**Background**

A university wants a wheeled humanoid reception robot for its visitor centre and for fairs. It greets guests, talks with them, waves and points the way. The university's own machine and sheet-metal workshop will build and maintain it, two a year. The workshop can't laminate shells, and there is no money for metal moulds.

**Goals**

- Wave, salute, raise an arm overhead, point level to the side, offer an open palm, bow and look around.
- Fingertips at least 450 mm from the shoulder, so that pointing reads across a hall.
- Hold 0.2 kg on the palm of a level arm for 10 s in any minute.
- Drive at 0.8 m/s, and stop within 0.3 m on a level floor.
- Run two hours at a mean 110 W on 24 V. The site's chargers have three-pole XLR plugs.
- Show from every side that it is awake.

**Constraints**

- With arms down, at most 1,350 mm high, 600 mm wide and 650 mm long. At most 50 kg, so that two people can lift it into a van.
- Stay upright under a 50 N push at face height, 1.1 m.
- Climb a 1:12 ramp, and hold on it without power.
- Stop before a stair edge, forward or backward. Slow down near people.
- A guest at the robot and an attendant a few steps away can each stop it, even if its computer has failed.
- One person can push it away when it is dead.
- Batteries and electronics can be reached while it stands on its wheels.
- Dry indoor use on smooth floors, among children, always with an attendant.
- Parts and outside work: about 15,000 euros a robot.

**Design reasoning**

## What the hall asks

The 50 N push at 1.1 m is a 55 N m tipping moment, so stance and low weight come first. The ramp pulls 45 kg back with 45 × 9.81 / 12 = 37 N. The arm's worst pose is level with 0.2 kg on the palm.

To point and to offer an open palm in natural poses, I give each arm three axes at the shoulder, one at the elbow and three at the wrist. The head needs pan and tilt. That makes sixteen servos, so their price governs the budget.

## Stance, weight and money

I estimate the centre of mass at 300 mm high and 144 mm inside the rear tipping line, with the casters trailing inward.

| Choice | Taken | Alternative, and why it loses |
|---|---|---|
| Wheels | Two driven in front, two casters behind: 441 N × 0.144 / 1.1 = 58 N | One central caster, stretched to the size limits with the weight left in place: 117 mm to the side line, 47 N. Three omni wheels at the 600 mm limit: 55 N, but a third drive and brake to buy |
| Battery | Two sealed lead blocks, 11.6 kg, low down | A 3 kg lithium pack: the push falls to about 49.5 N, just under the target, and it costs more |
| Shoulder | Servos of 10.6 N m stall, loaded briefly | Steady rating for 3.8 N m means 19 N m stall: four much dearer servos |
| Large covers | Vacuum formed | Sintering the skirt fills a 372 × 402 × 283 mm box, 42 litres, for a 2 mm wall |

## Two motors that don't fit end to end

The wheels are 190 mm across on a 440 mm track. At 80 rpm they give 0.8 m/s. Each 60 W gearmotor turns at 160 rpm and drives through a 2:1 toothed belt.

The motor faces stand 218 mm apart, but two 142 mm motors need 284 mm. They therefore lie one behind the other, on belts of 300 and 500 mm. Slotted mounts set the tension.

A spring-applied brake gives 0.1 × 20 × 2 = 4 N m at each wheel. Two wheels give 84 N, or 1.9 m/s², so the robot stops in 0.17 m plus 0.04 m of delay. A knob in the tail opens both brakes by cable, without power.

An open tyre would run on to a foot. A bent aluminium guard on each axle block therefore stands 5 mm before and behind the tyre, 15 mm above the floor. Its front is 103 mm ahead of the axle, where the foot of the ramp takes up to 103 / 12 = 9 mm.

## Arms that spare their servos

The arm measures 210 + 160 + 40 + 120 = 530 mm. Steady torque is taken as a fifth of stall. Arm and head masses are estimates.

| Axis | Needs, N m | Steady / peak |
|---|---|---|
| Wheel on the ramp | 37 × 0.095 / 2 = 1.8 | 4 / 12 |
| Shoulder pitch, roll | 2.9 arm + 0.9 payload = 3.8 | 2.12 / 10.6 |
| Arm twist, elbow | 1.35 | 1.2 / 6 |
| Forearm twist, wrist | 0.35 | 0.5 / 2.5 |
| Neck tilt, bowed 30° | up to 0.56 | 0.5 / 2.5 |

Shoulder, arm twist, elbow and neck tilt exceed their steady ratings in these poses. Ten seconds a minute with the arm hanging between gives the shoulder 3.8 × √(1/6) = 1.6 N m root mean square.

Bearings carry what the servos shouldn't. The shoulder shaft runs in two 30 × 42 × 7 bearings, 14 mm apart. An arm held level to the side puts 4.9 N m on them, or 350 N each, about a tenth of their static rating. The twists and the neck pan each have one double-row angular contact bearing, clamped in its housing. Shims between hub and horn, and between case and fork, keep assembly from preloading a servo.

The servos have no brakes. After a stop, a resistor across their supply lets the arms sink on to rubber buffers or hard stops.

## A column of plates

A 6.35 mm steel chassis plate carries drives, batteries and most of the electronics. Above it, twelve slotted posts space three aluminium plates. The push puts 50 × 0.75 = 38 N m into the column at the deck. Post rows 64 mm apart turn that into about 300 N a post, which one M5 end screw holds: even class 8.8 takes about 8 kN, with 11 mm of thread in the post.

## Skins without laminating

| Pieces | Material and process | What it asks of the shape |
|---|---|---|
| Bonnet, skirt | ABS, vacuum formed and routed | Walls that lean inward |
| Other body covers, hands, head, LED carrier | PA12, sintered; all but the carrier painted | Walls mostly 2 to 3 mm, split for assembly |
| Light band, eyes | Acrylic, laser-cut, bent hot | Curved one way only |
| Yokes, forks, links, upper plates | 5052 aluminium, laser-cut, some bent | Three gauges, two bend radii |
| Chassis, cover brackets | S235 steel, laser-cut, brackets bent; painted | Tapped holes instead of nuts |
| Bearing housings, arm and axle blocks | 6061 aluminium, milled | Few set-ups |
| Hubs, spacer tubes | 6061 aluminium, turned | Round; hubs drilled afterwards |
| Axles, pitch shafts | C45 steel, turned | Keyways and cross holes last |
| Posts | 6063 profile, sawn | Square ends, tapped |
| Shims | 304 foil, laser-cut | Flat |

At two robots a year, no piece needs a metal mould. An opal band round the waist, lit from inside, shows that the robot is awake.

Servos, gearmotors, wheels, casters, belts, bearings, sensors, computer and converters are bought.

## Stopping without the computer

The stop button, radio stop, bumper, tail edge or a removed cover drops a safety relay. It cuts the drives and closes the wheel brakes, while the computer stays on.

Four laser sensors watch the floor and halt the wheel driver directly. The front beams start 217 mm up and dip 35°, so they land 345 mm ahead of the tyres' contact. The rear ones see over 0.3 m beyond the casters, once these trail for reversing. Six ultrasonic rangers tell the computer to creep near people.

## Cables

Trunk cables rise inside the column through grommets. A slack loop crosses each joint. All sixteen servos at stall draw 45 A from a 50 A converter. The light band has two cores of its own up the column, from the computer's converter. Leads in the base covers end in plugs that part as the covers slide off. Only the main switch's cores follow the rear cover, with 200 mm to spare.

## Building and opening it

Chassis, drives and electronics go first, then batteries, deck and column. The skirt is lowered over the column before the shoulders go on. Arms are built on the bench. Torso and base covers slide on from front and rear, and the head closes last.

Each base cover comes off by two screws. The front one opens the computer, the rear one batteries and fuses. Changing the skirt means lifting the torso.

## Check against the brief

| Target | Verdict |
|---|---|
| Size, arms down | Met: about 1,200 high, 541 wide over the cuffs, 590 long |
| 50 kg | 45 kg by estimate, without the wider bumper and the joint covers; to be weighed with them |
| Gestures | Met in joint range: shoulder pitch 180°, roll 90°, elbow 135°, head pan 80° each way; that a saluting hand clears the head isn't shown, and must be checked in the model; only the head bows, as the waist is rigid; the twists and wrist pitch have their full range only with the arm 15° further out than at rest; all this with bare joints, to be checked again with their covers on |
| 450 mm reach | Met: 530 mm |
| 0.2 kg, level arm, 10 s a minute | Within peak torque; heating to be tested |
| 0.8 m/s, stop in 0.3 m | Speed met to the rounding: 0.796 m/s. Stop 0.21 m by calculation, to be tested |
| Ramp | Met: 1.8 N m a wheel against 4 N m, driving or braked |
| 50 N push | 58 N by estimate; to be tested |
| Two hours | 220 Wh from 432 Wh nominal; to be tested |
| 24 V, XLR charging | Provided; through a diode the site's chargers couldn't sense the batteries and might not start, so a relay that the plug's third pole closes joins the two; to be tested with these chargers |
| Awake from every side | Met, also after a safety stop: the computer's converter feeds the band, which would go dark with the servo supply |
| Stair edge | Sight exceeds the level stop both ways; to be tested |
| Slow near people | To be tested |
| Stop by guest or attendant | Provided in hardware, but the only stop button is on the back, where a guest in front can't see it: the chest front needs one too; then to be tested |
| Pushed away when dead | About 25 N by estimate; to be tested |
| Service on its wheels | Met for batteries and electronics |
| Among children, with an attendant | Not met until the bumper spans the tyres and the arm joints are covered, see the weak spots below; then to be tested |
| 15,000 euros | Not costed: parts and outside work must be priced before release; served by direct servos, lead batteries and formed covers |

All three of these weak spots stay open and must be cured before the robot is released for building, and the model below still lacks the stop button on the chest front, a downhill speed limit in the wheel driver, the wider bumper and the joint covers:

- Down the ramp, 84 − 37 = 47 N of braking needs about 0.34 m from full speed. Where the motors have to hold the robot back, the controller therefore keeps to 0.6 m/s, which takes 0.17 m plus 0.03 m of delay. If it fails to, the longer stop remains, and uses up the 345 mm that the front floor beams see. The wheel driver itself must therefore hold the limit, without the computer.
- The bumper is only 196 mm wide. The guards at the tyres push a foot away, but they stop no motor: for that, feet depend on the rangers and the computer. The bumper must span both tyres, 440 + 50 = 490 mm, and stay out of the front floor sensors' beams, which cross its present height there, and out of the view of the rangers below and beside it. How hard the guards press on a foot is to be tested.
- Bare brackets at arm twist, elbow and wrist can pinch a finger. The attendant must hold the radio stop. All these joints need covers that keep a child's fingers out at every angle, and these may cost some of the arm's range.

design.py (build123d, millimetres) builds the pieces and their assembly, and ends with product, the parts list, where each made piece names the folder of its shop programs. Its other words: bodies: what moves as one, the first standing still; joins: how the copies of a body hold; joints: a tree, each at 0 in the pose drawn; couples: gears, screws, belts and cables; rolls: how it runs on the floor; cables: drawn only; order: each copy with the way it comes from, and how far; show: about six seconds of the product at work; along: threaded on before the wire is fixed; yearly: how many are made in a year; spec: the ratings, loads, sizes and flows of such a product; drives: what moves each axis; tools: tool points with their payload; tolerances: datums, sizes and fits that matter, by piece. Part 1 of 4:

FILE: design.py
"""Reception robot: two arms of seven axes and a pan and tilt head, on a base with two driven wheels and two casters.

x is to the robot's left, y to its rear, z up. The column stands 24 ahead of the z axis.
"""

import math
from bisect import bisect
from collections import defaultdict, namedtuple
from functools import cache

from build123d import *


# ---------------------------------------------------------------- stock and standard parts

foil, thin, thick, plate, heavy = 0.3, 1.9, 3.04, 4.76, 6.35  # sheet gauges
bend_radius = {thin: 2, thick: 4}
coarse = {2: 0.4, 2.5: 0.45, 3: 0.5, 4: 0.7, 5: 0.8, 6: 1}  # ISO 261 pitches
clear = {2: 2.4, 2.5: 2.9, 3: 3.4, 4: 4.5, 5: 5.5, 6: 6.6}  # ISO 273 clearance holes
cap_heads = {2: (3.8, 1.5), 2.5: (4.5, 2), 3: (5.5, 2.5), 4: (7, 3), 5: (8.5, 4), 6: (10, 5)}  # ISO 4762: across, key
button_heads = {2.5: (4.7, 1.4, 1.5), 3: (5.7, 1.65, 2), 4: (7.6, 2.2, 2.5), 5: (9.5, 2.75, 3)}  # ISO 7380: across, high, key
insert_length = {3: 6, 4: 6}
lead_in, hub_edge, spacer_wall, spacer_play = 0.5, 0.3, 2, 0.1
journal_press, key_press, hub_play = 0.01, 0.02, 0.03  # k5 to m5 journals, N9 keyways, and shaft ends that slide into a hub
end_play = 0.1  # of the axles' outer rings, which slide into H7 seats
bearing_float = 0.05  # each way, of the shoulder bearings' outer rings between lip and spacer

Bearing = namedtuple("Bearing", "bore outside width race")
b6002, b6806 = Bearing(15, 32, 9, 20.4), Bearing(30, 42, 7, 33.8)
b3804, b3806 = Bearing(20, 32, 10, 23.8), Bearing(30, 42, 10, 33.8)  # two rows in angular contact: one bearing takes moment and thrust

# Bus servos, about their output axis with the tail along +y. face and horn: from the middle to the case's faces, and to the faces of horn and idler
# The cases have their whole catalogue thickness; lugs that lie lower are packed flush with the servo maker's spacers
Servo = namedtuple("Servo", "width length nose face horn horn_d boss circle screw tab_x tab_rows")
xm540 = Servo(33.5, 58.5, 13.75, 44 / 2, 27.5, 26, 10, 22, 2.5, 13.5, (27, 40))
mx64 = Servo(40.2, 61.1, 13, 41 / 2, 24, 28, 10, 22, 2.5, 17.3, (30, 44))
mx28 = Servo(35.6, 50.6, 12, 35.5 / 2, 20.75, 22, 8, 16, 2, 15, (22, 35))
servo_thread, horn_disc, horn_gap = 6.5, 5.2, 0.3
boss_height, centre_screw = 2, (5.5, 1.5)  # stock horns and idlers: a centre boss with its screw's head, amid eight tapped holes
pilot_wall, pilot_length, pilot_play, cut_play = 1, 1.5, 0.06, 0.2  # a hub is bored for the boss and ends in a spigot; play in reamed and in laser-cut holes
dog_hole, dog_depth = 4.6, 3  # the heads of two more screws in the large horn key the pitch shaft

# ---------------------------------------------------------------- base

wheel_d, wheel_width, track, axle_y = 190, 50, 440, -180
axle_z = wheel_d / 2
hub_cap_d, hub_cap_rise, hub_cap_circle = 170, 9, 96
hub_length, rim_d = 37, 150
chassis_z = 135  # underside
chassis_top = chassis_z + heavy
chassis_outline = [(112, -272), (134, -246), (134, -222), (186, -214), (186, -70), (212, -60), (200, 60), (164, 175), (82, 204)]
chassis_ways = [(-72, -212), (72, -212), (-170, 70)]  # for the leads of the motors, the sensor hub and the covers
guard_x, guard_y, guard_size, guard_screws = 188, -142, (144, 16, 85), [(-55, 10), (55, 10)]  # length, foot and height of the wheel guards
block_x, block_length, block_lip, block_half, block_screws = 148, 36, 2, 30, 22  # axle block, from its inner face
retainer_holes = [(-14.5, -14.5), (14.5, -14.5), (-14.5, 14.5), (14.5, 14.5)]
toe_gap, toe_reach, toe_span = wheel_d + 10, 62, (15, 118)  # toe guard: between its flanges, their reach, and its heights above the floor
toe_screws = [(-23, 15), (23, 15), (-14.5, -14.5), (14.5, -14.5)]  # into the axle block's outer face
axle_collar_d, axle_thread, end_washer, key_width, key_seat = 18.5, 14, 3, 5, 3  # DIN 6885 key 5 x 5
collar_length = block_length - block_lip - 2 * b6002.width
wheel_spacer_length = (track - wheel_width) / 2 - (block_x + block_length - block_lip)
belt_pitch, belt_width, belt_back, wheel_teeth, motor_teeth = 5, 15, 1.8, 36, 18  # HTD 5M
belts = {1: ("Belt", 81.2), -1: ("Long belt", 181.9)}  # centres of the 300 and 500 mm belts: the braked motors lie one behind the other
pulley_width, pulley_boss, wheel_boss_d, motor_boss_d = 20, 8, 38, 19
pulley_end = wheel_spacer_length + pulley_width + pulley_boss
belt_x = block_x - wheel_spacer_length - pulley_width / 2
axle_start, axle_end = 1 - pulley_end, (track - wheel_width) / 2 + hub_length - block_x - 1  # from the block's inner face
key_length, key_places = 20, (axle_start + 13, axle_end - 17)
motor_x, motor_length, motor_circle, motor_pilot, motor_shaft_d, motor_shaft_length = 109, 142, 35, 25, 8, 34
motor_y = {side: axle_y + centres for side, (_, centres) in belts.items()}
lever_pivot, lever_size, lever_arm, sheath_stop = (0, -18, -105), (10, 22, 3), 19, -126  # a brake's hand release, and the lug for its cable's sheath
mount_width, mount_foot, mount_slot, mount_screws = 80, 30, 8, [(-29, 19), (29, 19)]  # the slots lie beside the motor, and set the belt's tension
caster_x, caster_y, caster_d, caster_trail, caster_holes, caster_plate = 128, 146, 75, 28, (56, 42), 4
battery_size, battery_y, rod_y, rod_length = (181, 77, 167), 10, 80.2, 195  # 12 V 18 Ah blocks
rod_slot, pad_size, pad_z = 6, (20, 100, 3.5), 220  # slots and foam take up the batteries' scatter
strap_x, strap_size = 45, (25, 60, 10)
Unit = namedtuple("Unit", "length width height ways ears")  # bought electronics; ways: its sockets; ears: where its screws stand
ear_height, socket_depth = 3, 5
computer = Unit(150, 106, 45, 8, [(x, y) for x in (-82, 82) for y in (-30, 30)])
converter = Unit(74, 74, 32, 5, [(-44, 0), (44, 0)])
servo_converter = Unit(100, 74, 39, 7, [(-57, 0), (57, 0)])
contactor = Unit(54, 36, 52, 6, [(-34, 0), (34, 0)])
fuse_box = Unit(64, 28, 26, 6, [(-39, 0), (39, 0)])
receiver = Unit(44, 30, 18, 1, [(-29, 0), (29, 0)])
safety_relay = Unit(80, 40, 36, 10, [(-47, 0), (47, 0)])
brake_resistor = Unit(50, 16, 16, 2, [(-32, 0), (32, 0)])
wheel_driver = Unit(76, 56, 24, 10, [(-45, 0), (45, 0)])
sensor_hub = Unit(80, 36, 16, 7, [(-47, 0), (47, 0)])
chassis_units = {"Wheel driver": (wheel_driver, 0, -238, 0), "Computer": (computer, 0, -137, 0), "Logic converter": (converter, -149, 10, -90),
                 "Servo converter": (servo_converter, 149, 10, 90), "Fuse box": (fuse_box, -129, 110, -90), "Contactor": (contactor, 122, 116, 90),
                 "Radio stop": (receiver, 126, -104, 90), "Safety relay": (safety_relay, -139, -102, -90),
                 "Brake resistor": (brake_resistor, 156, -104, 90), "Sensor hub": (sensor_hub, 0, -200, 180)}  # place and turn
hanging_units = ["Sensor hub"]  # under the plate
sensor_size, sensor_screws, sensor_nose = (11, 32, 20), [(0, -12.7), (0, 12.7)], 17  # floor sensor, and how far its window lies ahead of its screws
sensor_dip, sensor_splay = 35, 12  # the beams point down, and the front ones outward, to meet the floor over 300 beyond the wheels and outside their tracks
shelf_y, shelf_z, shelf_size, shelf_screws, shelf_reach = -198, 222, (26, 22, 47), [(-7, 16), (7, 16)], 28  # sensor bracket over each tyre
tail_sensors, sensor_depth, sensor_slot, sensor_fin = (28, 192), 17, (10, 26), 3  # turn and height of the tail's slots
connector_x, connector_ys, connector_drop = -78, (-258, 194), 8  # mouths of the sockets under the chassis that the covers plug into
connector_size, connector_nose, connector_pitch, connector_screws = (42, 14, 18), (38, 8, 8), 4, [(-28, 0), (28, 0)]
plug_seat, plug_back = 5, 15  # from the mouth to the back of a plug's flange, and to its leads
bracket_size, bracket_screws, bracket_taps = (76, 26, 42), [(-25, 17), (25, 17)], [(-25, 31), (25, 31)]  # length, foot and leg of the cover brackets
release_place, release_d, release_stroke, knob_d = (0, 28), 10, 5, 22  # the brakes' pull knob in the tail
release_barrel, release_yoke, release_bush, release_reach, release_wires = 40, 20, 34, 50, 3.5  # from its bracket and its axis
knob_thread, jam_nut = 8, 3  # an ISO 4035 nut locks the knob, which turns the rod both ways

# ---------------------------------------------------------------- column

post_size, short_post, long_post, post_thread = 20, 200, 270, 14  # 20 x 20 slot 6 profile
deck_z = chassis_top + short_post
deck_top = deck_z + plate
waist_z = deck_top + long_post
waist_top = waist_z + plate
shoulder_plate_z = waist_top + short_post
shoulder_plate_top = shoulder_plate_z + plate
waist_y, waist_plate_d = -24, 240
base_posts = [(x, battery_y + y) for x in (-103, 103) for y in (-60, 60)]
column_posts = [(x, waist_y + y) for x in (-32, 32) for y in (-72, 72)]
torso_posts = [(x, waist_y + y) for x in (-64, 64) for y in (-42, 42)]
deck_outline = [(40, -190), (118, -130), (118, 84)]  # short at the back, so that the rear battery rod lifts out
deck_ways, way_d, plug_way_d = [(-70, -116), (70, -116)], 30, 16  # a plug passes the bare hole, and the slit grommet then goes round its lead
waist_ways = [(77, waist_y), (0, waist_y + 66), (0, waist_y - 66)]
shoulder_outline = [(56, -136), (112, -80), (124, -40), (124, 24), (106, 54), (36, 101)]
shoulder_ways = [(-30, -12), (30, -12), (0, 52)]
fan_y, fan_size, fan_height, fan_holes = -150, 60, 15, [(x, y) for x in (-25, 25) for y in (-25, 25)]
speaker_size, speaker_y, speaker_holes = 66, -88, [(x, y) for x in (-26.5, 26.5) for y in (-26.5, 26.5)]
board_size, board_corner, board_thickness, board_holes, standoff = (104, 90), 3, 1.6, [(x, y) for x in (-47, 47) for y in (-40, 40)], 8
board_top = waist_top + standoff + board_thickness
board_plugs = {"supply": (0, -34), "right shoulder": (-40.5, 0), "right arm": (-19.5, 0), "neck": (0, 0), "left arm": (19.5, 0),
               "left shoulder": (40.5, 0), "usb": (52, 23.6)}

# ---------------------------------------------------------------- arms: heights run down from the shoulder, the elbow or the wrist

shoulder_x, pitch_foot, pitch_head = 177, 65, 26
shoulder_z = shoulder_plate_top + pitch_foot
upper_arm, forearm, wrist_offset, hand_length = 210, 160, 40, 120
arm_spread, head_lift = 5, 8
lip, hub_gap, screw_grip, large_spacer = 1.2, 1, 11, 7  # bearing housings
twist_height, ring_nip = b3806.width + lip, 0.04  # the seat is cut so much shallower than the measured ring, which the retainer clamps on the lip
twist_middle, twist_reach = plate + twist_height / 2, plate + twist_height + hub_gap  # from a twist servo's face to its housing's middle, and to its hub's end
pitch_height = 2 * (large_spacer + b6806.width) + bearing_float + lip
pitch_x, pitch_half = 116, 25  # outer face of the pitch housing
pitch_top_holes, pitch_foot_holes = 19.5, 12
tie_x, tie_drop, tie_size, tie_places = 96, 16, (19, 3, 5.6), (6, 11)  # the mount behind the pitch housing, and how far its two cables stand off
yoke_reach, yoke_bottom, yoke_top, yoke_flange = 30, 80, 50, 15.5  # from the roll axis to the web's outer face and its ends; height of its low flanges
stop_bar_d, stop_bar_x, stop_drop, buffer_d, buffer_height, buffer_stud = 10, 12.5, 70, 15, 15, 6  # a limp arm lands half a degree past its range
pitch_end, roll_end, overrun = 180, 90, 4  # degrees: an arm that goes limp overhead lands on a stop so far past the upper end of either range
yoke_notch, yoke_toe, toe_rest = 22, (32, 10), 31  # from the roll axis: the toes' underside, their reach and width, and where the upper stop bar lands
upper_bar = Vector(toe_rest, yoke_notch - stop_bar_d / 2).rotate(Axis.Z, -arm_spread - roll_end - overrun)
cross_pin_d, cross_pin_length, cross_pin_reach, cross_pin_x = 5, 40, 27, pitch_x + 3.5  # ISO 8752 pin through the pitch shaft
dowel_d, dowel_length, dowel_depth, dowel_hole, dowel_radius = 4, 16, 10, 4.1, 24.5  # ISO 8734 pin that it meets, bonded with retaining compound
dowel_place = Vector(0, dowel_radius).rotate(Axis.Z, -overrun - math.degrees(math.asin((cross_pin_d + dowel_d) / 2 / dowel_radius)))
pitch_reach = shoulder_x - yoke_reach - (pitch_x - pitch_height)  # from the pitch servo's face to its shaft's end
pitch_cross = cross_pin_x - (pitch_x - pitch_height)  # and to its cross pin
block_drop, block_height, block_grip, block_nose, block_holes, cap_holes = 98, 10, 7, 26, 11.5, 8  # arm block
block_middle = block_drop - block_height / 2
arm_screws = [(-block_holes, block_middle), (block_holes, block_middle)]
twist_drop = block_drop + twist_reach + mx64.face  # middle of the twist servo
twist_holes, forearm_holes = 18.5, 16.5  # side screws of the housings
nose_screws, nose_margin = {mx64: [(-10, -22.5), (10, -22.5)], mx28: [(-8, -19), (8, -19)]}, 4  # of the retainers, ahead of the servo
elbow_half = mx64.horn + thin  # a spacer on horn and idler lets the elbow plates pass over the forearm's screws
link_end, stay_drop = 15, 21
wrist_fork = 47  # from a servo bracket's web to the servo's axis
forearm_drop = forearm - wrist_fork - twist_reach - mx28.face  # middle of the forearm servo
elbow_screws = [(x, upper_arm - twist_drop + mx64.face + twist_middle) for x in (-twist_holes, twist_holes)]
forearm_screws = [(x, forearm_drop + mx28.face + twist_middle) for x in (-forearm_holes, forearm_holes)]
cuff_screws, cuff_rib = [(-12, -84), (12, -84)], [(0, -89), (30, -104), (30, -60), (0, -79)]
cross_width = 22

# ---------------------------------------------------------------- neck and head: heights run up from the tilt axis

bridge_z = shoulder_z + pitch_head
pan_d, pan_ears, pan_ear_d, pan_reach, pan_plate_d, pan_ways = 48, 26, 11, 15, 104, [(-41, 0), (41, 0)]
sleeve_screws, sleeve_boss = [(-32, -33), (32, -33), (0, 46)], (9, 11)  # from below
pan_plate_z = bridge_z + pan_reach
tilt_z = pan_plate_z + thick + wrist_fork
neck_d, neck_gap = 108, 3
window_half, window_turns = 23, (-37, 25)  # the sleeve's window, in degrees back from upright: the helmet covers it at every tilt
fork_web, fork_span, fork_knee, fork_flange, fork_screws = 30, (-26, -8), 18, 76, [(-9, 68), (9, 68)]  # head fork
head_plate_y = fork_span[1] + 3 + bend_radius[thick] + thick  # the web lies ahead, so that the flange rises over the tilt axis
helmet_screws, face_screws = [(-48, 88), (48, 88)], [(x, z) for x in (-30, 30) for z in (78, 146)]
pillar_d, pillar_web = 10, 1.5
head_centre = Vector(0, -7, 114)
head_half = Vector(121, 98, 99)
face_top, face_bottom = (-72, 70), (-70, -75)  # where the face's edges cross the front, from the head's centre
ear_d, ear_x, pod_d, pod_rise = 74, 119, 62, 11
crest_half, crest_rise, muzzle = 17, 4, 5
eye_x, eye_width, eye_height, eye_thickness, eye_curve = 49, 13, 58, 1.5, 94
camera_depth, camera_holes, lens_d, lens_gap = 20, [(0, -14), (0, 14)], 8, 3.5

# ---------------------------------------------------------------- skin
# Rows: height, half width, front, back, place of the greatest width, fullness in front and behind (2 is an ellipse).

seam, small_wall, torso_wall, base_wall, skirt_wall = 0.6, 2, 2.5, 3, 2
belt_z, bond_line = 232, 0.1  # where the bonnet meets nose and valances
base_rows = [(82, 249, -304, 239, -150, 3.5, 2.4), (105, 255, -314, 246, -150, 3.5, 2.4), (165, 264, -322, 254, -150, 3.5, 2.4),
             (belt_z, 266, -322, 256, -150, 3.5, 2.4)]
nose_rows = [(76, 151, -290, -170, -232, 3.6, 3.6), (110, 159, -304, -160, -232, 3.8, 3.8), (165, 163, -316, -150, -232, 4, 4),
             (belt_z, 164, -320, -150, -232, 4.4, 4)]
nose_half, nose_back, tail_y, arch_radius, arch_front = 164, -224, 206, 121, -116  # the seams of the lower sections, and the tail
hood_y, hood_gap = -56, 1.2  # the base cover parts where the skirt is widest, so that both halves draw off freely
peg_x, peg_drop, peg_d, peg_length, peg_play = 254, 8, 6, 10, 0.8
bumper_steps = [(6, 92, 188, 124, 146), (12, 70, 165, 98, 130)]  # rise, half width and height at the top, the same at the knee
ribbon_size, ribbon_z, bumper_travel, lead_x = (156, 19, 3.8), 141, 1.5, 52  # the upper step floats on a ribbon switch
edge_y, edge_z, edge_size, edge_turn = 40, 144, (10, 16), 22  # the safety edge round the tail: its ends, height, section and lead
arch_blend, arch_blend_y, arch_lip = 28, -282, 3  # where the fenders flow into the nose, and the lip over each wheel
# Bonnet: share of the height, and share of the way in to the hem, over the wheels and behind them.
bonnet_rows = [(0, 0, 0), (0.2, 0.06, 0.15), (0.45, 0.2, 0.5), (0.7, 0.47, 0.8), (0.88, 0.76, 0.93), (1, 1, 1), (1.2, 1.42, 1.12)]
hem_front, hem_slope, hem_roll = (-238, 375), 21, 7
hem_gap, hem_drop = 3, 9  # the hem clears the flaring skirt at the height of its own underside
skirt_top, skirt_edge, skirt_opening, skirt_hole = waist_top + skirt_wall, 6, 200, 5.5
skirt_rows = [(340, 186, -252, 150, -72, 3.9, 2.3), (450, 167, -208, 131, -56, 3.1, 2.2), (540, 150, -178, 117, -40, 2.45, 2.1),
              (skirt_top, 133, -157, 109, waist_y, 2, 2)]
band_d, band_wall, band_height, band_gap = 252, 3, 117, 1
waist_pod_d, waist_pod_rise, waist_pod_z = 56, 9, 690
carrier_d, carrier_height, carrier_flange, carrier_circle, carrier_wire, strip_height, strip_size = 204, 52, 4, 222, 16, 38, (600, 10, 3)
belly_rows = [(680, 130, -154, 106, waist_y, 2, 2), (725, 132, -157, 108, waist_y, 2.05, 2.05), (780, 133, -159, 108, -22, 2.2, 2.2),
              (shoulder_plate_z, 133, -159, 108, -20, 2.2, 2.2)]
belly_edge = [(-170, 682), (-110, 698), (-24, 722), (120, 730)]
belly_front_screws, belly_back_screws = [(-46, -124), (46, -124)], [(-40, 78), (40, 78)]
chest_rows = [(790, 137, -163, 112, -22, 2.2, 2.2), (825, 137, -163, 112, -20, 2.2, 2.2), (860, 134, -156, 110, -16, 2.2, 2.2),
              (895, 123, -136, 103, -10, 2.2, 2.2),
              (925, 104, -108, 90, -5, 2.1, 2.1), (944, 82, -83, 76, -2, 2, 2), (955, 61, -61, 61, 0, 2, 2)]
armhole_x, armhole_z, armhole_radius, cap_swing = 88, 850, 40, 67
bead_width, bead_rise = 7, 2  # round the armholes
notch_width, notch_top, microphone_z, microphone_d = 46, 819, 804, 9.7
chest_screws, chest_heel = (100, 44), (40, 88)  # the heel's width and front edge
stop_z, reset_turn, panel_hole, panel_seat = 868, -24, 22.5, 6  # IEC 60947-5-1 panel hole
switch_turn, switch_z, switch_depth = 50, 200, 45
charge_z, ranger_d, ranger_seat, nose_rangers, corner_rangers, tail_rangers = 185, 18, 12, (70, 98), (44, 165), (17, 176)
nose_lugs, valance_lugs, tail_lugs = [(-96, -262), (96, -262)], [(198, -20), (152, 124)], [(-52, 194), (52, 194)]
cover_hole, cover_well, cover_floor, jaw_play = 7, 13, 4, 1  # the covers' screws have a millimetre of room each way
cap_rows = [(-97, 34, -41, 41, 0, 2.6, 2.6), (-72, 50, -50, 50, 0, 2.6, 2.6), (-40, 62, -59, 59, 0, 2.6, 2.6), (0, 70, -64, 64, 0, 2.6, 2.6),
            (25, 67, -61, 61, 0, 2.6, 2.6),
            (44, 56, -53, 53, 0, 2.5, 2.5), (56, 36, -38, 38, 0, 2.4, 2.4)]
cap_edge, cap_slot = [(-8, -100), (-18, -40), (-22, 20), (-18, 60)], (28, 40)
cuff_rows = [(-134, 52, -62, 40, 0, 2.4, 2.4), (-124, 48, -50, 38, 0, 2.5, 2.5), (-108, 48, -44, 38, 0, 2.6, 2.6), (-70, 51, -52, 42, 0, 2.6, 2.6),
             (-30, 53, -64, 47, 0, 2.7, 2.7),
             (4, 54, -76, 50, 0, 2.7, 2.7)]  # across the arm: outer side first
cuff_vee = [(66, 10), (50, -16), (32, -78), (0, -96), (-31, -80), (-36, -16), (-44, -6), (-60, -6), (-60, 10)]
palm_rows = [(-66, 8, -33, 33, 0, 3.5, 3.5), (-52, 15, -32, 32, 0, 3.5, 3.5), (-40, 21, -29, 29, 0, 3.6, 3.6), (-28, 22, -26, 26, 0, 4, 4),
             (-15, 21.5, -24, 24, 0, 5, 5)]
palm_hollow = [(14, -38), (5, -60)]  # half width and height, under the servo
fingers, finger_width, finger_thickness = [(-24, 114), (-8, hand_length), (8, 116), (24, 106)], 13.5, 13  # place across the palm, and tip
back_rows = [(-64, 21, -30, 30, 0, 3, 3), (-40, 28, -35, 35, 0, 3, 3), (-12, 32, -34, 34, 0, 3.4, 3.4), (16, 32, -25, 25, 0, 3.6, 3.6)]


# ================================================================ modelling helpers

UP, DOWN = (Align.CENTER, Align.CENTER, Align.MIN), (Align.CENTER, Align.CENTER, Align.MAX)
FLIP = Rot(0, 180, 0)


def square(circle):
    """Four places on a bolt circle."""
    a = circle / 2 * math.sqrt(0.5)
    return [(x, y) for x in (-a, a) for y in (-a, a)]


def around(circle, count, start=90):
    return [(circle / 2 * math.cos(a), circle / 2 * math.sin(a)) for a in (math.radians(start + 360 * k / count) for k in range(count))]


def tabs(servo):
    """The places of a servo case's tapped holes."""
    return [(x, y) for x in (-servo.tab_x, servo.tab_x) for y in servo.tab_rows]


def horn_holes(servo):
    return around(servo.circle, 8)


def fork_holes():
    """The four of a small horn's holes that a slotted leg covers; its slot opens toward +y."""
    return [(x, y) for x, y in horn_holes(mx28) if y < 1 and abs(x) > 1]


def pilot_d(servo):
    return servo.boss + 2 * pilot_wall


def hub_foot(servo):
    """From the case's face to a hub that stands on its shim."""
    return servo.horn - servo.face + foil


def moved(points, x, y):
    return [(x + u, y + v) for u, v in points]


def both_sides(half):
    """A whole outline from its left half."""
    return [*half, *((-x, y) for x, y in reversed(half))]


def facing(origin, way, across=None):
    """A plane whose normal is way."""
    return Plane(origin, across or ((1, 0, 0) if abs(Vector(way).normalized().X) < 0.9 else (0, 1, 0)), way)


def drill(plane, points, d, depth):
    """Holes into the piece being built, down from the plane."""
    with Locations(*(plane.location * Pos(p) for p in points)):
        Cylinder(d / 2, depth, align=DOWN, mode=Mode.SUBTRACT)


def tap(plane, points, d, depth):
    """Blind tapped holes: the thread, three pitches of core hole and the drill's point."""
    core, end = (d - coarse[d]) / 2, depth + 3 * coarse[d]
    with BuildSketch(Plane.XZ, mode=Mode.PRIVATE) as side:
        Polygon((0, 0), (0, -end - 0.6 * core), (core, -end), (core, -depth), (d / 2, -depth), (d / 2, 0), align=None)
    with Locations(*(plane.location * Pos(p) for p in points)):
        add(Solid.revolve(side.sketch.face(), 360, Axis.Z), mode=Mode.SUBTRACT)


def turned(*profile):
    """A solid about z from its (radius, height) outline."""
    with BuildPart() as p:
        with BuildSketch(Plane.XZ):
            Polygon(*profile, align=None)
        revolve(axis=Axis.Z)
    return p.part


def rounded(points, radius):
    with BuildSketch() as s:
        add(Face(Wire.make_polygon(points)))
        fillet(s.vertices(), radius)
    return s.sketch


def channel(gap, leg, t):
    """The section of a bent U, with the web's outer face on the x axis."""
    r = bend_radius[t]
    with BuildSketch() as s:
        RectangleRounded(gap + 2 * t, 2 * leg + 20, r + t, align=(Align.CENTER, Align.MIN))
        with Locations((0, t)):
            RectangleRounded(gap, 2 * leg + 20, r, align=(Align.CENTER, Align.MIN), mode=Mode.SUBTRACT)
        Rectangle(2 * gap, leg, align=(Align.CENTER, Align.MIN), mode=Mode.INTERSECT)
    return s.sketch


def angle(foot, leg, t):
    """The section of a bent L, with its outer corner at the origin."""
    r = bend_radius[t]
    with BuildSketch() as s:
        RectangleRounded(foot + 20, leg + 20, r + t, align=Align.MIN)
        with Locations((t, t)):
            RectangleRounded(foot + 20, leg + 20, r, align=Align.MIN, mode=Mode.SUBTRACT)
        Rectangle(foot, leg, align=Align.MIN, mode=Mode.INTERSECT)
    return s.sketch


def blend(rows, h):
    """The row at height h, on a smooth curve through the rows."""
    def slope(i):
        a, b, c = rows[max(i - 1, 0)], rows[i], rows[min(i + 1, len(rows) - 1)]
        p, q = b[0] - a[0], c[0] - b[0]
        return [((v - u) * q / p + (w - v) * p / q if p and q else w - u) / (p + q) for u, v, w in zip(a, b, c)]

    k = min(max(bisect([r[0] for r in rows], h) - 1, 0), len(rows) - 2)
    span = rows[k + 1][0] - rows[k][0]
    t = (h - rows[k][0]) / span
    return [(1 + 2 * t) * (1 - t) ** 2 * a + t * (1 - t) ** 2 * span * p + t * t * (3 - 2 * t) * b + t * t * (t - 1) * span * q
            for a, b, p, q in zip(rows[k], rows[k + 1], slope(k), slope(k + 1))]


def on_rows(rows):
    """A surface through rows: its point at a height and a turn from the rear."""
    def point(turn, h):
        z, half, front, back, widest, full_front, full_back = blend(rows, h)
        c, s = -math.sin(turn), math.cos(turn)
        n, depth = (full_front, widest - front) if s < 0 else (full_back, back - widest)
        r = (abs(c) ** n + abs(s) ** n) ** (-1 / n)
        return Vector(half * c * r, widest + depth * s * r, z)
    return point


def normal(surface, turn, h):
    return (surface(turn + 1e-3, h) - surface(turn - 1e-3, h)).cross(surface(turn, h + 1e-4) - surface(turn, h - 1e-4)).normalized()


def under(surface, turn, h, depth):
    return surface(turn, h) - normal(surface, turn, h) * depth if depth else surface(turn, h)


def seat(surface, turn, h, rise):
    """A plane that lies on a surface, raised by rise, with y upward."""
    way = normal(surface, math.radians(turn), h)
    return Plane(surface(math.radians(turn), h) + way * rise, Vector(0, 0, 1).cross(way), way)


def turns(count=32):
    return [2 * math.pi * k / count for k in range(count)]


def ring(points):
    """A smooth closed outline, in a left and a right half."""
    n = len(points) // 2
    way = lambda k: ((points[k + 1] - points[k - 1]) * 8 - (points[k + 2] - points[k - 2])) / 12
    return Wire([Edge.make_spline(half, [way(a), way(b)], parameters=list(range(n + 1)), scale=False)
                 for half, a, b in ((points[:n + 1], 0, n), (points[n:] + points[:1], n, 0))])


def lofted(surface, heights, depth=0, count=32):
    """The solid inside a surface, or depth under it, with flat ends."""
    def at_end(turn, h):
        a, b, c = (surface(t, h) for t in (0, 2, 4))
        off = lambda v: (under(surface, turn, v, depth) - a).dot((b - a).cross(c - a))
        for _ in range(6):
            h -= off(h) * 1e-4 / (off(h + 1e-4) - off(h))
        return under(surface, turn, h, depth)

    return Solid.make_loft([ring([at_end(t, h) if depth and h in (heights[0], heights[-1]) else under(surface, t, h, depth) for t in turns(count)])
                            for h in heights])


def shelled(surface, heights, wall, depth=0, count=32):
    """A wall of even thickness under a surface, open at both ends."""
    solids = [lofted(surface, heights, d, count) for d in (depth, depth + wall)]
    ends = [s.faces().filter_by(GeomType.PLANE).sort_by(Axis((0, 0, 0), (1, 0, 1))) for s in solids]
    sides = [f for s in solids for f in s.faces().filter_by(GeomType.BSPLINE)]
    return Solid(Shell([*sides, *(Face(a.outer_wire(), [b.outer_wire()]) for a, b in zip(*ends))]))


def steps(low, high, count=10, crowd=1):
    """Heights of a loft's sections, crowded toward the top if crowd is over 1."""
    return [high - (high - low) * (1 - k / (count - 1)) ** crowd for k in range(count)]


def body(rows, depth=0, count=10, crowd=1):
    return lofted(on_rows(rows), steps(rows[0][0], rows[-1][0], count, crowd), depth)


def shell(rows, wall, depth=0, count=10, crowd=1):
    return shelled(on_rows(rows), steps(rows[0][0], rows[-1][0], count, crowd), wall, depth)


def level(rows, z, depth):
    """The flat outline of a body at height z, depth inside its skin."""
    return ring([Vector(p.X, p.Y, z) for p in (under(on_rows(rows), t, z, depth) for t in turns())])


def room(x=(-600, 600), y=(-600, 600), z=(-600, 1400)):
    """A box between limits, to cut or keep with."""
    return Solid.make_box(abs(x[1] - x[0]), abs(y[1] - y[0]), abs(z[1] - z[0]), Plane((min(x), min(y), min(z))))


def insert_holes(plane, points, d):
    drill(plane, points, d + 1, insert_length[d] + 3)


# ================================================================ bought parts


def make_cap_screw(d, length):
    across, key = cap_heads[d]
    with BuildPart() as p:
        add(turned((0, -length), (0.38 * d, -length), (d / 2, 0.12 * d - length), (d / 2, 0), (across / 2, 0), (across / 2, 0.9 * d),
                   (across / 2 - 0.1 * d, d), (0, d)))
        with BuildSketch(Plane.XY.offset(d)):
            RegularPolygon(key / 2, 6, major_radius=False)
        extrude(amount=-0.55 * d, mode=Mode.SUBTRACT)
    return p.part


def make_button_screw(d, length):
    across, high, key = button_heads[d]
    with BuildPart() as p:
        add(turned((0, -length), (0.38 * d, -length), (d / 2, 0.12 * d - length), (d / 2, 0), (across / 2, 0), (across / 2, 0.15 * high),
                   (0.45 * across, 0.4 * high), (0.21 * across, high), (0, high)))
        with BuildSketch(Plane.XY.offset(high)):
            RegularPolygon(key / 2, 6, major_radius=False)
        extrude(amount=-0.6 * high, mode=Mode.SUBTRACT)
    return p.part


def make_tapping_screw():
    with BuildPart() as p:
        add(turned((0, -6.5), (0.2, -6.5), (1.1, -4.74), (1.1, 0), (2.1, 0), (2.1, 1.06), (1.4, 1.83), (0, 1.83)))
    return p.part


def make_set_screw():
    with BuildPart() as p:
        add(turned((0, -6), (1.55, -6), (2, -5.52), (2, 0), (0, 0)))
        with BuildSketch():
            RegularPolygon(1, 6, major_radius=False)
        extrude(amount=-2, mode=Mode.SUBTRACT)
    return p.part


def make_ring(bore, outside, height, align=UP):
    """Washers and threaded inserts."""
    with BuildPart() as p:
        Cylinder(outside / 2, height, align=align)
        Hole(bore / 2)
    return p.part


def make_grommet(hole, t):
    r, bore, rim, bead = hole / 2, hole / 2 - 3, hole / 2 + 1.2, 1.5
    with BuildPart() as p:
        add(turned((bore, bead), (bore, -t - bead), (r - 0.5, -t - bead), (rim, -t), (r, -t), (r, 0), (rim, 0), (r - 0.5, bead)))
    return p.part


def make_nut(d, across, height):
    with BuildPart() as p:
        with BuildSketch():
            RegularPolygon(across / 2, 6, major_radius=False)
            Circle(d / 2, mode=Mode.SUBTRACT)
        extrude(amount=height)
    return p.part


def make_stop_bar():
    with BuildPart() as p:
        Cylinder(stop_bar_d / 2, 2 * xm540.horn)
        for end in (Plane.XY.offset(xm540.horn), Plane(FLIP).offset(xm540.horn)):
            drill(end, [(0, 0)], 4, 12)
    return p.part


def make_pin(d, length):
    with BuildPart() as p:
        Cylinder(d / 2, length, align=UP)
        chamfer(p.edges().filter_by(GeomType.CIRCLE), d / 10)
    return p.part


def make_cross_pin():
    with BuildPart() as p:
        add(make_pin(cross_pin_d, cross_pin_length))
        Hole(cross_pin_d / 2 - 1)
        add(room(x=(0, cross_pin_d), y=(-0.2, 0.2)), mode=Mode.SUBTRACT)
    return p.part


def make_buffer():
    with BuildPart() as p:
        Cylinder(buffer_d / 2, buffer_height, align=UP)
        fillet(p.edges().sort_by(Axis.Z)[-1], 1.5)
        Cylinder(2, buffer_stud, align=DOWN)
    return p.part


def make_battery_strap():
    width, length, height = strap_size
    with BuildPart() as p:
        with BuildSketch(Plane.YZ), Locations((0, height / 2)):
            SlotOverall(length, height)
            SlotOverall(length - 2, height - 2, mode=Mode.SUBTRACT)
        extrude(amount=width / 2, both=True)
    return p.part


def make_tie_mount():
    (size, t, bore), (near, far) = tie_size, tie_places
    with BuildPart() as p:
        Box(size, size, t, align=UP)
        with BuildSketch(Plane.XZ), Locations((0, (near + far) / 2)):
            SlotCenterToCenter(far - near, bore + 2, rotation=90)
            SlotCenterToCenter(far - near, bore, rotation=90, mode=Mode.SUBTRACT)
        extrude(amount=1.8, both=True)
    return p.part


def make_battery_pad():
    with BuildPart() as p:
        Box(*pad_size, align=UP)
    return p.part


def make_rod():
    with BuildPart() as p:
        Cylinder(3, rod_length, align=DOWN)
    return p.part


def make_standoff():
    with BuildPart() as p:
        add(make_nut(3, 5.5, standoff))
        Cylinder(1.5, 2, align=UP)
        Cylinder(1.5, 4, align=DOWN)
    return p.part


def make_key():
    with BuildPart() as p:
        with BuildSketch():
            SlotOverall(key_length, key_width, rotation=90)
        extrude(amount=key_width)
    return p.part


def make_inner_ring(bearing):
    return make_ring(bearing.bore, bearing.race, bearing.width)


def make_outer_ring(bearing):
    with BuildPart() as p:
        Cylinder(bearing.outside / 2, bearing.width, align=UP)
        chamfer(p.edges().filter_by(GeomType.CIRCLE), 0.3)
        Hole(bearing.race / 2 + 0.2)
    return p.part


def make_servo_case(servo):
    half, tail = servo.width / 2, servo.length - servo.nose
    with BuildPart() as p:
        with BuildSketch():
            add(rounded(both_sides([(half - 7, -servo.nose), (half, 7 - servo.nose), (half, tail)]), 1.5))
            Circle(5.1, mode=Mode.SUBTRACT)
        extrude(amount=servo.face, both=True)
        for face in (Plane.XY.offset(servo.face), Plane(FLIP).offset(servo.face)):
            drill(face, tabs(servo), servo.screw, servo_thread)
            if servo.horn - horn_disc < servo.face:  # the horn is sunk in the case
                drill(face, [(0, 0)], servo.horn_d + 2 * horn_gap, servo.face - servo.horn + horn_disc + horn_gap)
            with Locations(face.location * Pos(0, sum(servo.tab_rows) / 2 - 3)):  # ribbed panel over the motor
                with GridLocations(6, 1, 3, 1):
                    Box(2.5, 24, 1.2, mode=Mode.SUBTRACT)
        with Locations(*((x, sum(servo.tab_rows) / 2) for x in (-half, half))):  # bus sockets, in and out
            Box(8, 6, 12.5, mode=Mode.SUBTRACT)
    return p.part


def make_servo_output(servo):
    """Horn and idler on the output shaft, as sold."""
    with BuildPart() as p:
        Cylinder(5, 2 * servo.horn)
        for face in (Plane.XY.offset(servo.horn), Plane(FLIP).offset(servo.horn)):
            with Locations(face):
                Cylinder(servo.horn_d / 2, horn_disc, align=DOWN)
                Cylinder((servo.boss - pilot_play) / 2, boss_height, align=UP)
                Cylinder(centre_screw[0] / 2, boss_height + centre_screw[1], align=UP)
            drill(face, horn_holes(servo), servo.screw, horn_disc)
            with BuildSketch(face.offset(boss_height)):
                RegularPolygon(1, 6, major_radius=False)
            extrude(amount=centre_screw[1], mode=Mode.SUBTRACT)
    return p.part


def make_gearmotor():
    """Planetary gearbox, motor, brake and encoder, behind the mounting face."""
    with BuildPart() as p:
        add(turned((0, -motor_length), (17, -motor_length), (18, 1 - motor_length), (18, -128), (20, -128), (20, -100), (19, -100), (19, -98),
                   (20, -98), (20, -38), (21, -38), (21, 0), (motor_pilot / 2, 0), (motor_pilot / 2, 2), (0, 2)))
        with Locations(lever_pivot):
            Box(lever_size[0] + 0.2, 5, 5, mode=Mode.SUBTRACT)
        with Locations((0, lever_pivot[1], sheath_stop)):
            Box(10, lever_arm + 4, 2, align=(Align.CENTER, Align.MAX, Align.MIN))
        drill(Plane.XY.offset(sheath_stop + 2), [(0, lever_pivot[1] - lever_arm)], 2, 2)
        drill(Plane.XY.offset(2), [(0, 0)], motor_shaft_d + 0.1, 22.2)
        drill(Plane.XY, square(motor_circle), 4, 8)
    return p.part


def make_brake_lever():
    width, length, t = lever_size
    with BuildPart() as p:
        Box(width, length, t, align=(Align.CENTER, Align.MAX, Align.CENTER))
        Cylinder(2.4, width, rotation=(0, 90, 0))
    return p.part


def make_release_body():
    """A yoke in its barrel pulls two Bowden cables."""
    with BuildPart() as p:
        Cylinder(8, release_barrel, align=DOWN)
        Cylinder(release_d / 2, release_bush, align=UP)
        drill(Plane.XY.offset(release_bush), [(0, 0)], 6.1, release_bush + release_yoke)
        drill(Plane(FLIP).offset(release_yoke), [(0, 0)], 11.2, 3 + release_stroke)
        drill(Plane.XY.offset(-release_yoke), [(-release_wires, 0), (release_wires, 0)], 2, release_barrel)
    return p.part


def make_release_rod():
    with BuildPart() as p:
        with Locations((0, 0, -release_yoke)):
            Cylinder(3, release_yoke + release_reach, align=UP)
            Cylinder(5.5, 3, align=UP)
    return p.part


def make_release_knob():
    """The rod's end stands at z = 0."""
    r = knob_d / 2
    with BuildPart() as p:
        add(turned((0, 1), (3, 1), (3, -knob_thread), (6, -knob_thread), (6, 1), (r, 3), (r, 6), (r - 2, 8), (0, 8)))
    return p.part


def make_gearmotor_shaft():
    with BuildPart() as p:
        with Locations((0, 0, -20)):
            Cylinder(motor_shaft_d / 2, 20 + motor_shaft_length, align=UP)
        add(room(x=(motor_shaft_d / 2 - 1, 10), z=(5, 60)), mode=Mode.SUBTRACT)
    return p.part


def pulley_radius(teeth):
    return teeth * belt_pitch / math.tau - 0.57


def make_pulley(teeth, bore, boss_d):
    """HTD 5M pulley with flanges; its boss ends at z = 0."""
    r = pulley_radius(teeth)
    with BuildPart() as p:
        with BuildSketch(Plane.XY.offset(-pulley_boss)):
            Circle(r)
            with PolarLocations(r - 0.6, teeth):
                Circle(1.55, mode=Mode.SUBTRACT)
        extrude(amount=-pulley_width)
        with Locations((0, 0, -pulley_boss), (0, 0, 1.2 - pulley_boss - pulley_width)):
            Cylinder(r + 2.5, 1.2, align=DOWN)
        Cylinder(boss_d / 2, pulley_boss, align=DOWN)
        Hole(bore / 2)
        if bore == b6002.bore:
            add(keyway(), mode=Mode.SUBTRACT)
        else:
            add(room((bore / 2 - 1, bore / 2), (-bore / 2, bore / 2), (-pulley_boss - pulley_width, 0)))  # the flat of its bore
            drill(Plane.YZ.offset(boss_d / 2), [(0, -pulley_boss / 2)], 4, boss_d / 2)
    return p.part


def keyway():
    """DIN 6885 hub keyway for a 15 mm shaft."""
    return room(x=(-key_width / 2, key_width / 2), y=(0, b6002.bore / 2 + 2.3))


def make_belt(belt_centres):
    large, small = pulley_radius(wheel_teeth), pulley_radius(motor_teeth)
    lean = math.asin((large - small) / belt_centres)
    with BuildPart() as p:
        with BuildSketch():
            for back, mode in ((belt_back, Mode.ADD), (0, Mode.SUBTRACT)):
                a, b = (Vector(x + (r + back) * math.sin(lean), (r + back) * math.cos(lean)) for x, r in ((0, large), (belt_centres, small)))
                with BuildLine():
                    Line(a, b)
                    ThreePointArc(b, (belt_centres + small + back, 0), (b.X, -b.Y))
                    Line((b.X, -b.Y), (a.X, -a.Y))
                    ThreePointArc((a.X, -a.Y), (-large - back, 0), a)
                make_face(mode=mode)
        extrude(amount=belt_width / 2, both=True)
    return p.part


def make_tyre():
    with BuildPart() as p:
        Cylinder(wheel_d / 2, wheel_width, align=UP)
        fillet(p.edges().filter_by(GeomType.CIRCLE), 12)
        Hole(rim_d / 2)
    return p.part


def make_rim():
    r = rim_d / 2
    with BuildPart() as p:
        add(turned((b6002.bore / 2, 0), (17, 0), (17, 20), (r - 4, 20), (r - 4, 2), (r, 2), (r, wheel_width - 2), (r - 4, wheel_width - 2),
                   (r - 4, 26), (17, 26), (17, hub_length), (b6002.bore / 2, hub_length)))
        with Locations(Pos(0, 0, 26)), Locations(*around(hub_cap_circle, 3)):
            Cylinder(6, wheel_width - 26, align=UP)
        drill(Plane.XY.offset(wheel_width), around(hub_cap_circle, 3), 4, 10)
        drill(Plane.XY.offset(26), around(hub_cap_circle, 3, -90), 34, 6)
        add(keyway(), mode=Mode.SUBTRACT)
    return p.part


def caster_screws():
    return [(x * caster_holes[0] / 2, y * caster_holes[1] / 2) for x in (-1, 1) for y in (-1, 1)]


def make_caster_plate():
    with BuildPart() as p:
        with BuildSketch():
            RectangleRounded(caster_holes[0] + 14, caster_holes[1] + 14, 6)
        extrude(amount=-caster_plate)
        Cylinder(22, 12, align=DOWN)
        drill(Plane.XY, caster_screws(), clear[6], caster_plate)
        drill(Plane.XY.offset(-2), [(0, 0)], 12.1, 10)
    return p.part


def make_caster_fork():
    axle = (caster_trail, caster_d / 2 - chassis_z)
    with BuildPart() as p:
        add(turned((0, -2.2), (6, -2.2), (6, -12.1), (21, -12.1), (21, -19), (14, -19), (14, -48), (18, -48), (18, -54), (0, -54)))  # king pin, race and spring barrel
        with BuildSketch(Plane.YZ):
            add(rounded([(-18, -50), (18, -50), (axle[0] + 12, axle[1] - 9), (axle[0] - 8, axle[1] - 9)], 4))
        extrude(amount=16, both=True)
        add(room(x=(-12.5, 12.5), z=(-200, -55)), mode=Mode.SUBTRACT)
        with Locations(Plane.YZ.location * Pos(axle)):
            Cylinder(4, 38)
    return p.part


def make_caster_wheel():
    with BuildPart() as p:
        Cylinder(caster_d / 2, 24)
        fillet(p.edges().filter_by(GeomType.CIRCLE), 6)
        Hole(4.05)
    return p.part


def make_battery():
    length, width, height = battery_size
    with BuildPart() as p:
        Box(length, width, height, align=UP)
        fillet(p.edges().filter_by(Axis.Z), 3)
        with Locations(*((x * (length / 2 - 11), 0, height) for x in (-1, 1))):
            Box(22, 26, 14, align=DOWN, mode=Mode.SUBTRACT)
            with Locations((0, 0, -14)):  # terminal lugs
                Box(2, 12, 12, align=UP)
    return p.part


def unit_sockets(unit):
    return [((k - (unit.ways - 1) / 2) * unit.length / (unit.ways + 0.5), unit.width / 2 - 6) for k in range(unit.ways)]


def make_unit(unit, fins=0):
    """Cased electronics on screw ears, with a row of sockets along the rear of its top."""
    with BuildPart() as p:
        Box(unit.length, unit.width, unit.height, align=UP)
        fillet(p.edges().filter_by(Axis.Z), 3)
        if fins:
            with Locations((0, -13, unit.height)), GridLocations(unit.length / (fins + 1), 1, fins, 1):
                Box(unit.length / (fins + 1) - 2.5, unit.width, unit.height / 3, align=DOWN, mode=Mode.SUBTRACT)
        with BuildSketch():
            with Locations(*{(0, y) for _, y in unit.ears}):
                SlotCenterToCenter(2 * unit.ears[-1][0], 12)
        extrude(amount=ear_height)
        drill(Plane.XY.offset(ear_height), unit.ears, clear[4], ear_height)
        with Locations(*((x, y, unit.height) for x, y in unit_sockets(unit))):
            Box(7, 7, socket_depth, align=DOWN, mode=Mode.SUBTRACT)
    return p.part


def make_fan():
    with BuildPart() as p:
        with BuildSketch():
            RectangleRounded(fan_size, fan_size, 4)
            Circle(fan_size / 2 - 2, mode=Mode.SUBTRACT)
            Circle(12)
            with Locations(*fan_holes):
                Circle(clear[4] / 2, mode=Mode.SUBTRACT)
        extrude(amount=fan_height)
        with PolarLocations(20, 4):
            Box(19, 3, 2, align=UP)
        with Locations((0, 0, 8)), PolarLocations(18.5, 7):
            Box(16, 11, 1, rotation=(35, 0, 0))
    return p.part


def make_speaker():
    with BuildPart() as p:
        with BuildSketch():
            RectangleRounded(speaker_size, speaker_size, 6)
        extrude(amount=-3)
        add(turned((0, -3), (30, -3), (17, -16), (20, -16), (20, -28), (0, -28)))
        add(turned((0, 0), (28, 0), (9, -11), (0, -8)), mode=Mode.SUBTRACT)
        drill(Plane.XY, speaker_holes, clear[3], 3)
    return p.part


def make_stop_button():
    with BuildPart() as p:
        add(turned((0, -38), (9, -38), (9, -16), (11, -16), (11, 0), (15, 0), (15, 6), (9, 6), (9, 13), (20, 13), (20, 19), (15, 23), (0, 24)))
    return p.part


def make_reset_button():
    with BuildPart() as p:
        add(turned((0, -30), (9, -30), (9, -16), (11, -16), (11, 0), (14.5, 0), (14.5, 4), (11, 4), (11, 3), (0, 3)))
    return p.part


def make_main_switch():
    with BuildPart() as p:
        add(turned((0, -panel_seat - switch_depth), (22, -panel_seat - switch_depth), (22, -panel_seat), (11, -panel_seat), (11, 7), (0, 7)))
        Box(6, 20, 17, align=UP)
    return p.part


def make_charge_socket():
    """Three-pole XLR (IEC 61076-2-103), wired as on wheelchairs: plus, minus and drive inhibit, all sunk in the insert."""
    with BuildPart() as p:
        add(turned((0, -26), (10, -26), (10, -16), (11, -16), (11, 0), (14, 0), (14, 2), (9.6, 2), (9.6, -12), (7.85, -12), (7.85, 1), (0, 1)))
        drill(Plane.XY.offset(1), [(-4.06, 0), (4.06, 0), (0, -3.96)], 2.5, 12)
    return p.part


def make_floor_sensor():
    """Its screws stand at z = 0, and its beam leaves along +z."""
    width, height, depth = sensor_size
    with BuildPart() as p:
        with Locations((0, 0, sensor_nose)):
            Box(width, height, depth, align=DOWN)
            Box(width - 3, height - 10, 0.5, align=DOWN, mode=Mode.SUBTRACT)
        drill(Plane.YZ.offset(width / 2), [(y, 0) for _, y in sensor_screws], 3, width)
    return p.part


def make_cover_socket():
    """Its mouth is at z = 0, and its ears lie against the chassis, toward +y."""
    length, height, depth = connector_size
    ears = facing((0, connector_drop, -depth / 2), (0, 1, 0))
    with BuildPart() as p:
        with Locations(ears):
            Box(length, depth, height, align=DOWN)
        with BuildSketch(ears):
            SlotCenterToCenter(2 * connector_screws[1][0], 12)
        extrude(amount=-ear_height)
        drill(ears, connector_screws, clear[4], ear_height)
        Box(*connector_nose, align=DOWN, mode=Mode.SUBTRACT)
        chamfer(p.faces().sort_by(Axis.Z)[-1].inner_wires()[0].edges(), 1.2)
    return p.part


def make_cover_plug():
    length, height, depth = connector_nose
    with BuildPart() as p:
        with Locations((0, 0, 1 - depth)):
            Box(length - 0.2, height - 0.2, plug_back + depth - 1, align=UP)
        chamfer(p.edges().group_by(Axis.Z)[0], 1)
        with BuildSketch(Plane.XY.offset(plug_seat)):
            SlotCenterToCenter(2 * connector_screws[1][0], 10)
        extrude(amount=-ear_height)
        drill(Plane.XY.offset(plug_seat), connector_screws, clear[3], ear_height)
    return p.part


def make_ribbon_switch():
    length, width, t = ribbon_size
    with BuildPart() as p:
        add(shell(nose_rows, t, -bumper_steps[0][0] - bond_line - t, 6))
        add(room((-length / 2, length / 2), (-400, nose_back), (ribbon_z - width / 2, ribbon_z + width / 2)), mode=Mode.INTERSECT)
    return p.part

def make_safety_edge():
    rise, height = edge_size
    with BuildPart() as p:
        add(shelled(on_rows(base_rows), steps(edge_z - height / 2, edge_z + height / 2, 3), rise, -rise - bond_line))
        add(room(y=(edge_y, 400)), mode=Mode.INTERSECT)
    return p.part


def make_ranger():
    with BuildPart() as p:
        add(turned((0, -24), (ranger_d / 2, -24), (ranger_d / 2, 0), (11, 0), (10, 1.5), (7, 1.5), (7, 0.8), (0, 0.8)))
    return p.part


def make_microphone():
    with BuildPart() as p:
        Cylinder(microphone_d / 2, 6, align=DOWN)
    return p.part


def make_camera():
    with BuildPart() as p:
        with BuildSketch():
            RectangleRounded(20, 36, 2)
        extrude(amount=-1.6)
        Box(14, 14, 6, align=UP)
        Cylinder(6, 10, align=UP)
        Cylinder(lens_d / 2, camera_depth - lens_gap, align=UP)
        drill(Plane.XY, camera_holes, 2.4, 1.6)
    return p.part


def make_led_strip():
    (length, width, t), r = strip_size, carrier_d / 2 + 0.05
    with BuildPart() as p:
        with BuildSketch(Plane.XZ), Locations((r, 0)):
            Rectangle(t, width, align=(Align.MIN, Align.CENTER))
        revolve(axis=Axis.Z, revolution_arc=math.degrees(length / r))
    return p.part


# ================================================================ frame


def flat_plate(outline, t, holes, windows=()):
    """A laser-cut plate. holes: pairs of a diameter and its places; windows: centre and size."""
    with BuildPart() as p:
        with BuildSketch():
            add(outline)
            for d, places in holes:
                with Locations(*places):
                    Circle(d / 2, mode=Mode.SUBTRACT)
            for x, y, width, height in windows:
                with Locations((x, y)):
                    RectangleRounded(width, height, min(0.45 * width, 0.45 * height, 12), mode=Mode.SUBTRACT)
        extrude(amount=t)
    return p.part


axle_block_screws = [(side * (block_x + block_length / 2), axle_y + y) for side in (1, -1) for y in (-block_screws, block_screws)]
motor_mount_screws = [(side * (motor_x + thick - x), motor_y[side] + y) for side in (1, -1) for y, x in mount_screws]
cover_brackets = [facing((0, y, chassis_z), (0, 0, -1), (math.copysign(1, y), 0, 0)) for y in (chassis_outline[0][1], chassis_outline[-1][1])]
cover_mouths = [facing((connector_x, y, chassis_z - connector_drop), (0, y, 0), (-y, 0, 0)) for y in connector_ys]
socket_seats = [facing(mouth.from_local_coords((0, connector_drop, -connector_size[2] / 2)), (0, 0, -1)) for mouth in cover_mouths]
rods = [(0, battery_y - rod_y), (0, battery_y + rod_y)]
carrier_screws = around(carrier_circle, 4, 45)
pitch_middle = pitch_x - pitch_height / 2
pitch_foot_screws = [(x, y) for x in (-pitch_middle, pitch_middle) for y in (-pitch_foot_holes, pitch_foot_holes)]
bridge_screws = [(x, y) for x in (-pitch_middle, pitch_middle) for y in (-pitch_top_holes, pitch_top_holes)]
chest_front_screws, chest_back_screws = ([(x * chest_screws[0], y * chest_screws[1]) for x in (-1, 1)] for y in (-1, 1))
pan_screws = [(-pan_ears, 0), (pan_ears, 0)]
guard_holes = [(side * (guard_x - x), guard_y + y) for side in (1, -1) for y, x in guard_screws]
unit_places = {name: (Pos(x, y, chassis_z) * FLIP if name in hanging_units else Pos(x, y, chassis_top)) * Rot(0, 0, turn)
               for name, (_, x, y, turn) in chassis_units.items()}


def make_chassis_plate():
    casters = [p for x in (-caster_x, caster_x) for p in moved(caster_screws(), x, caster_y)]
    ears = [tuple((unit_places[name] * Pos(p)).position)[:2] for name, (unit, *_) in chassis_units.items() for p in unit.ears]
    ears += [tuple(plane.from_local_coords(p))[:2] for planes, points in ((cover_brackets, bracket_screws), (socket_seats, connector_screws))
             for plane in planes for p in points]
    holes = [(clear[6], axle_block_screws), (clear[5], base_posts), (6, casters), (5, motor_mount_screws), (4, ears + guard_holes),
             (way_d, chassis_ways)]
    with BuildPart() as p:
        add(flat_plate(rounded(both_sides(chassis_outline), 8), heavy, holes))
        with BuildSketch():
            with Locations(*rods):
                SlotCenterToCenter(rod_slot, clear[6], rotation=90)
        extrude(amount=heavy, mode=Mode.SUBTRACT)
    return p.part


def make_deck():
    holes = [(clear[5], base_posts + column_posts), (4, moved(fan_holes, 0, fan_y)), (way_d, deck_ways), (fan_size - 6, [(0, fan_y)])]
    return flat_plate(rounded(both_sides(deck_outline), 12), plate, holes)


def make_waist_plate():
    holes = [(clear[5], column_posts + torso_posts), (4, moved(carrier_screws, 0, waist_y)), (3, moved(board_holes, 0, waist_y)), (way_d, waist_ways)]
    return flat_plate(Face(Wire.make_circle(waist_plate_d / 2, Plane((0, waist_y, 0)))), plate, holes)


def make_shoulder_plate():
    holes = [(clear[5], torso_posts), (clear[4], pitch_foot_screws + belly_front_screws + belly_back_screws),
             (4, chest_front_screws + chest_back_screws),
             (3, moved(speaker_holes, 0, speaker_y)), (speaker_size - 10, [(0, speaker_y)]), (way_d, shoulder_ways)]
    return flat_plate(rounded(both_sides(shoulder_outline), 10), plate, holes)


def make_neck_bridge():
    """Also the pan bearing's retainer."""
    outline = rounded(both_sides([(14, -31), (34, -pitch_half), (pitch_x - 2, -pitch_half), (pitch_x - 2, pitch_half), (46, pitch_half), (24, 42)]), 4)
    holes = [(clear[4], bridge_screws), (clear[3], pan_screws), (clear[2], tabs(mx28)), (b3806.outside - 2 * spacer_wall, [(0, 0)])]
    return flat_plate(outline, thick, holes, [(-72, 0, 32, 22), (72, 0, 32, 22)])


def make_battery_clamp():
    with BuildSketch() as outline:
        RectangleRounded(36, 2 * rod_y + 26, 8)
        with Locations((0, -rod_y), (0, rod_y)):
            SlotCenterToCenter(rod_slot, clear[6], rotation=90, mode=Mode.SUBTRACT)
    return flat_plate(outline.sketch, plate, [])


def make_wheel_guard():
    """Parts the wheel well from the electronics, and takes a sensor bracket at whichever end is in front; its foot lies on z = 0 along +y."""
    length, foot, height = guard_size
    holes = [Vector(shelf_y - guard_y, shelf_z - chassis_top) + Vector(x, -y).rotate(Axis.Z, sensor_dip) for x, y in shelf_screws]
    with BuildPart() as p:
        extrude(Plane.YZ * angle(foot, height, thin), length / 2, both=True)
        fillet(p.edges().filter_by(Axis.Y).group_by(Axis.Z)[-1], 10)
        drill(Plane.XY.offset(thin), guard_screws, clear[4], thin)
        drill(Plane.XZ, both_sides([(hole.X, hole.Y) for hole in holes]), clear[3], thin)
    return p.part


def make_sensor_bracket():
    """Its foot lies on z = 0 along +y; the ends of its slots give the left and the right floor sensor their splay."""
    (length, foot, leg), screw = shelf_size, Vector(sensor_screws[1]).rotate(Axis.Z, -sensor_splay)
    with BuildPart() as p:
        extrude(Plane.YZ * angle(foot, leg, thick), length / 2, both=True)
        fillet(p.edges().filter_by(Axis.Y).group_by(Axis.Z)[-1], 4)
        drill(Plane.XY.offset(thick), shelf_screws, 3, thick)
        with BuildSketch(Plane.XZ), Locations((0, shelf_reach - screw.Y), (0, shelf_reach + screw.Y)):
            SlotCenterToCenter(2 * screw.X, clear[3])
        extrude(amount=-thick, mode=Mode.SUBTRACT)
    return p.part


def make_cover_bracket():
    """Hangs under each end of the chassis, and takes a cover's two screws from outside; its foot lies on z = 0 along +y."""
    length, foot, leg = bracket_size
    with BuildPart() as p:
        extrude(Plane.YZ * angle(foot, leg, thick), length / 2, both=True)
        fillet(p.edges().filter_by(Axis.Y).group_by(Axis.Z)[-1], 6)
        drill(Plane.XY.offset(thick), bracket_screws, clear[4], thick)
        drill(Plane.XZ, bracket_taps, 5, thick)
        drill(Plane.XZ, [release_place], release_d + 0.5, thick)
    return p.part


def post_outline():
    """The slotted 20 x 20 profile."""
    half = post_size / 2
    side = [(-half + 1, half), (-3.1, half), (-3.1, half - 1.8), (-5.5, half - 1.8), (-5.5, 6.8), (-2.7, 4), (2.7, 4), (5.5, 6.8), (5.5, half - 1.8),
            (3.1, half - 1.8), (3.1, half), (half - 1, half)]
    return [(x * c + y * s, y * c - x * s) for c, s in ((1, 0), (0, 1), (-1, 0), (0, -1)) for x, y in side][::-1]


def make_post(length):
    with BuildPart() as p:
        with BuildSketch():
            Polygon(*post_outline(), align=None)
        extrude(amount=length)
        for end in (Plane.XY.offset(length), Plane(FLIP)):
            tap(end, [(0, 0)], 5, post_thread)
    return p.part


def make_short_post():
    return make_post(short_post)


def make_long_post():
    return make_post(long_post)


# ================================================================ wheel drive


def bearing_block(outline, height, bearing, seat_depth):
    """A housing under z = 0, with the bearings' seat, its lead-in, and the lip that they stop on."""
    r = bearing.outside / 2
    with BuildPart() as p:
        extrude(outline, -height)
        add(turned((0, 0), (0, -height), (r - 2, -height), (r - 2, -seat_depth), (r, -seat_depth), (r, -lead_in), (r + lead_in, 0)),
            mode=Mode.SUBTRACT)
    return p.part


def make_axle_block():
    top = chassis_z - axle_z
    with BuildPart() as p:
        add(bearing_block(rounded(both_sides([(21, -21), (block_half, 20), (block_half, top)]), 4), block_length, b6002,
                          block_length - block_lip + 2 * end_play))
        tap(Plane.XY, retainer_holes, 3, 8)
        tap(facing((0, top, -block_length / 2), (0, 1, 0)), [(-block_screws, 0), (block_screws, 0)], 6, 12)
        tap(Plane(FLIP).offset(block_length), toe_screws, 4, 9)
    return p.part


def make_bearing_retainer():
    return flat_plate(rounded(both_sides([(21, -21), (21, 21)]), 6), thin, [(clear[3], retainer_holes), (b6002.outside - 5, [(0, 0)])])
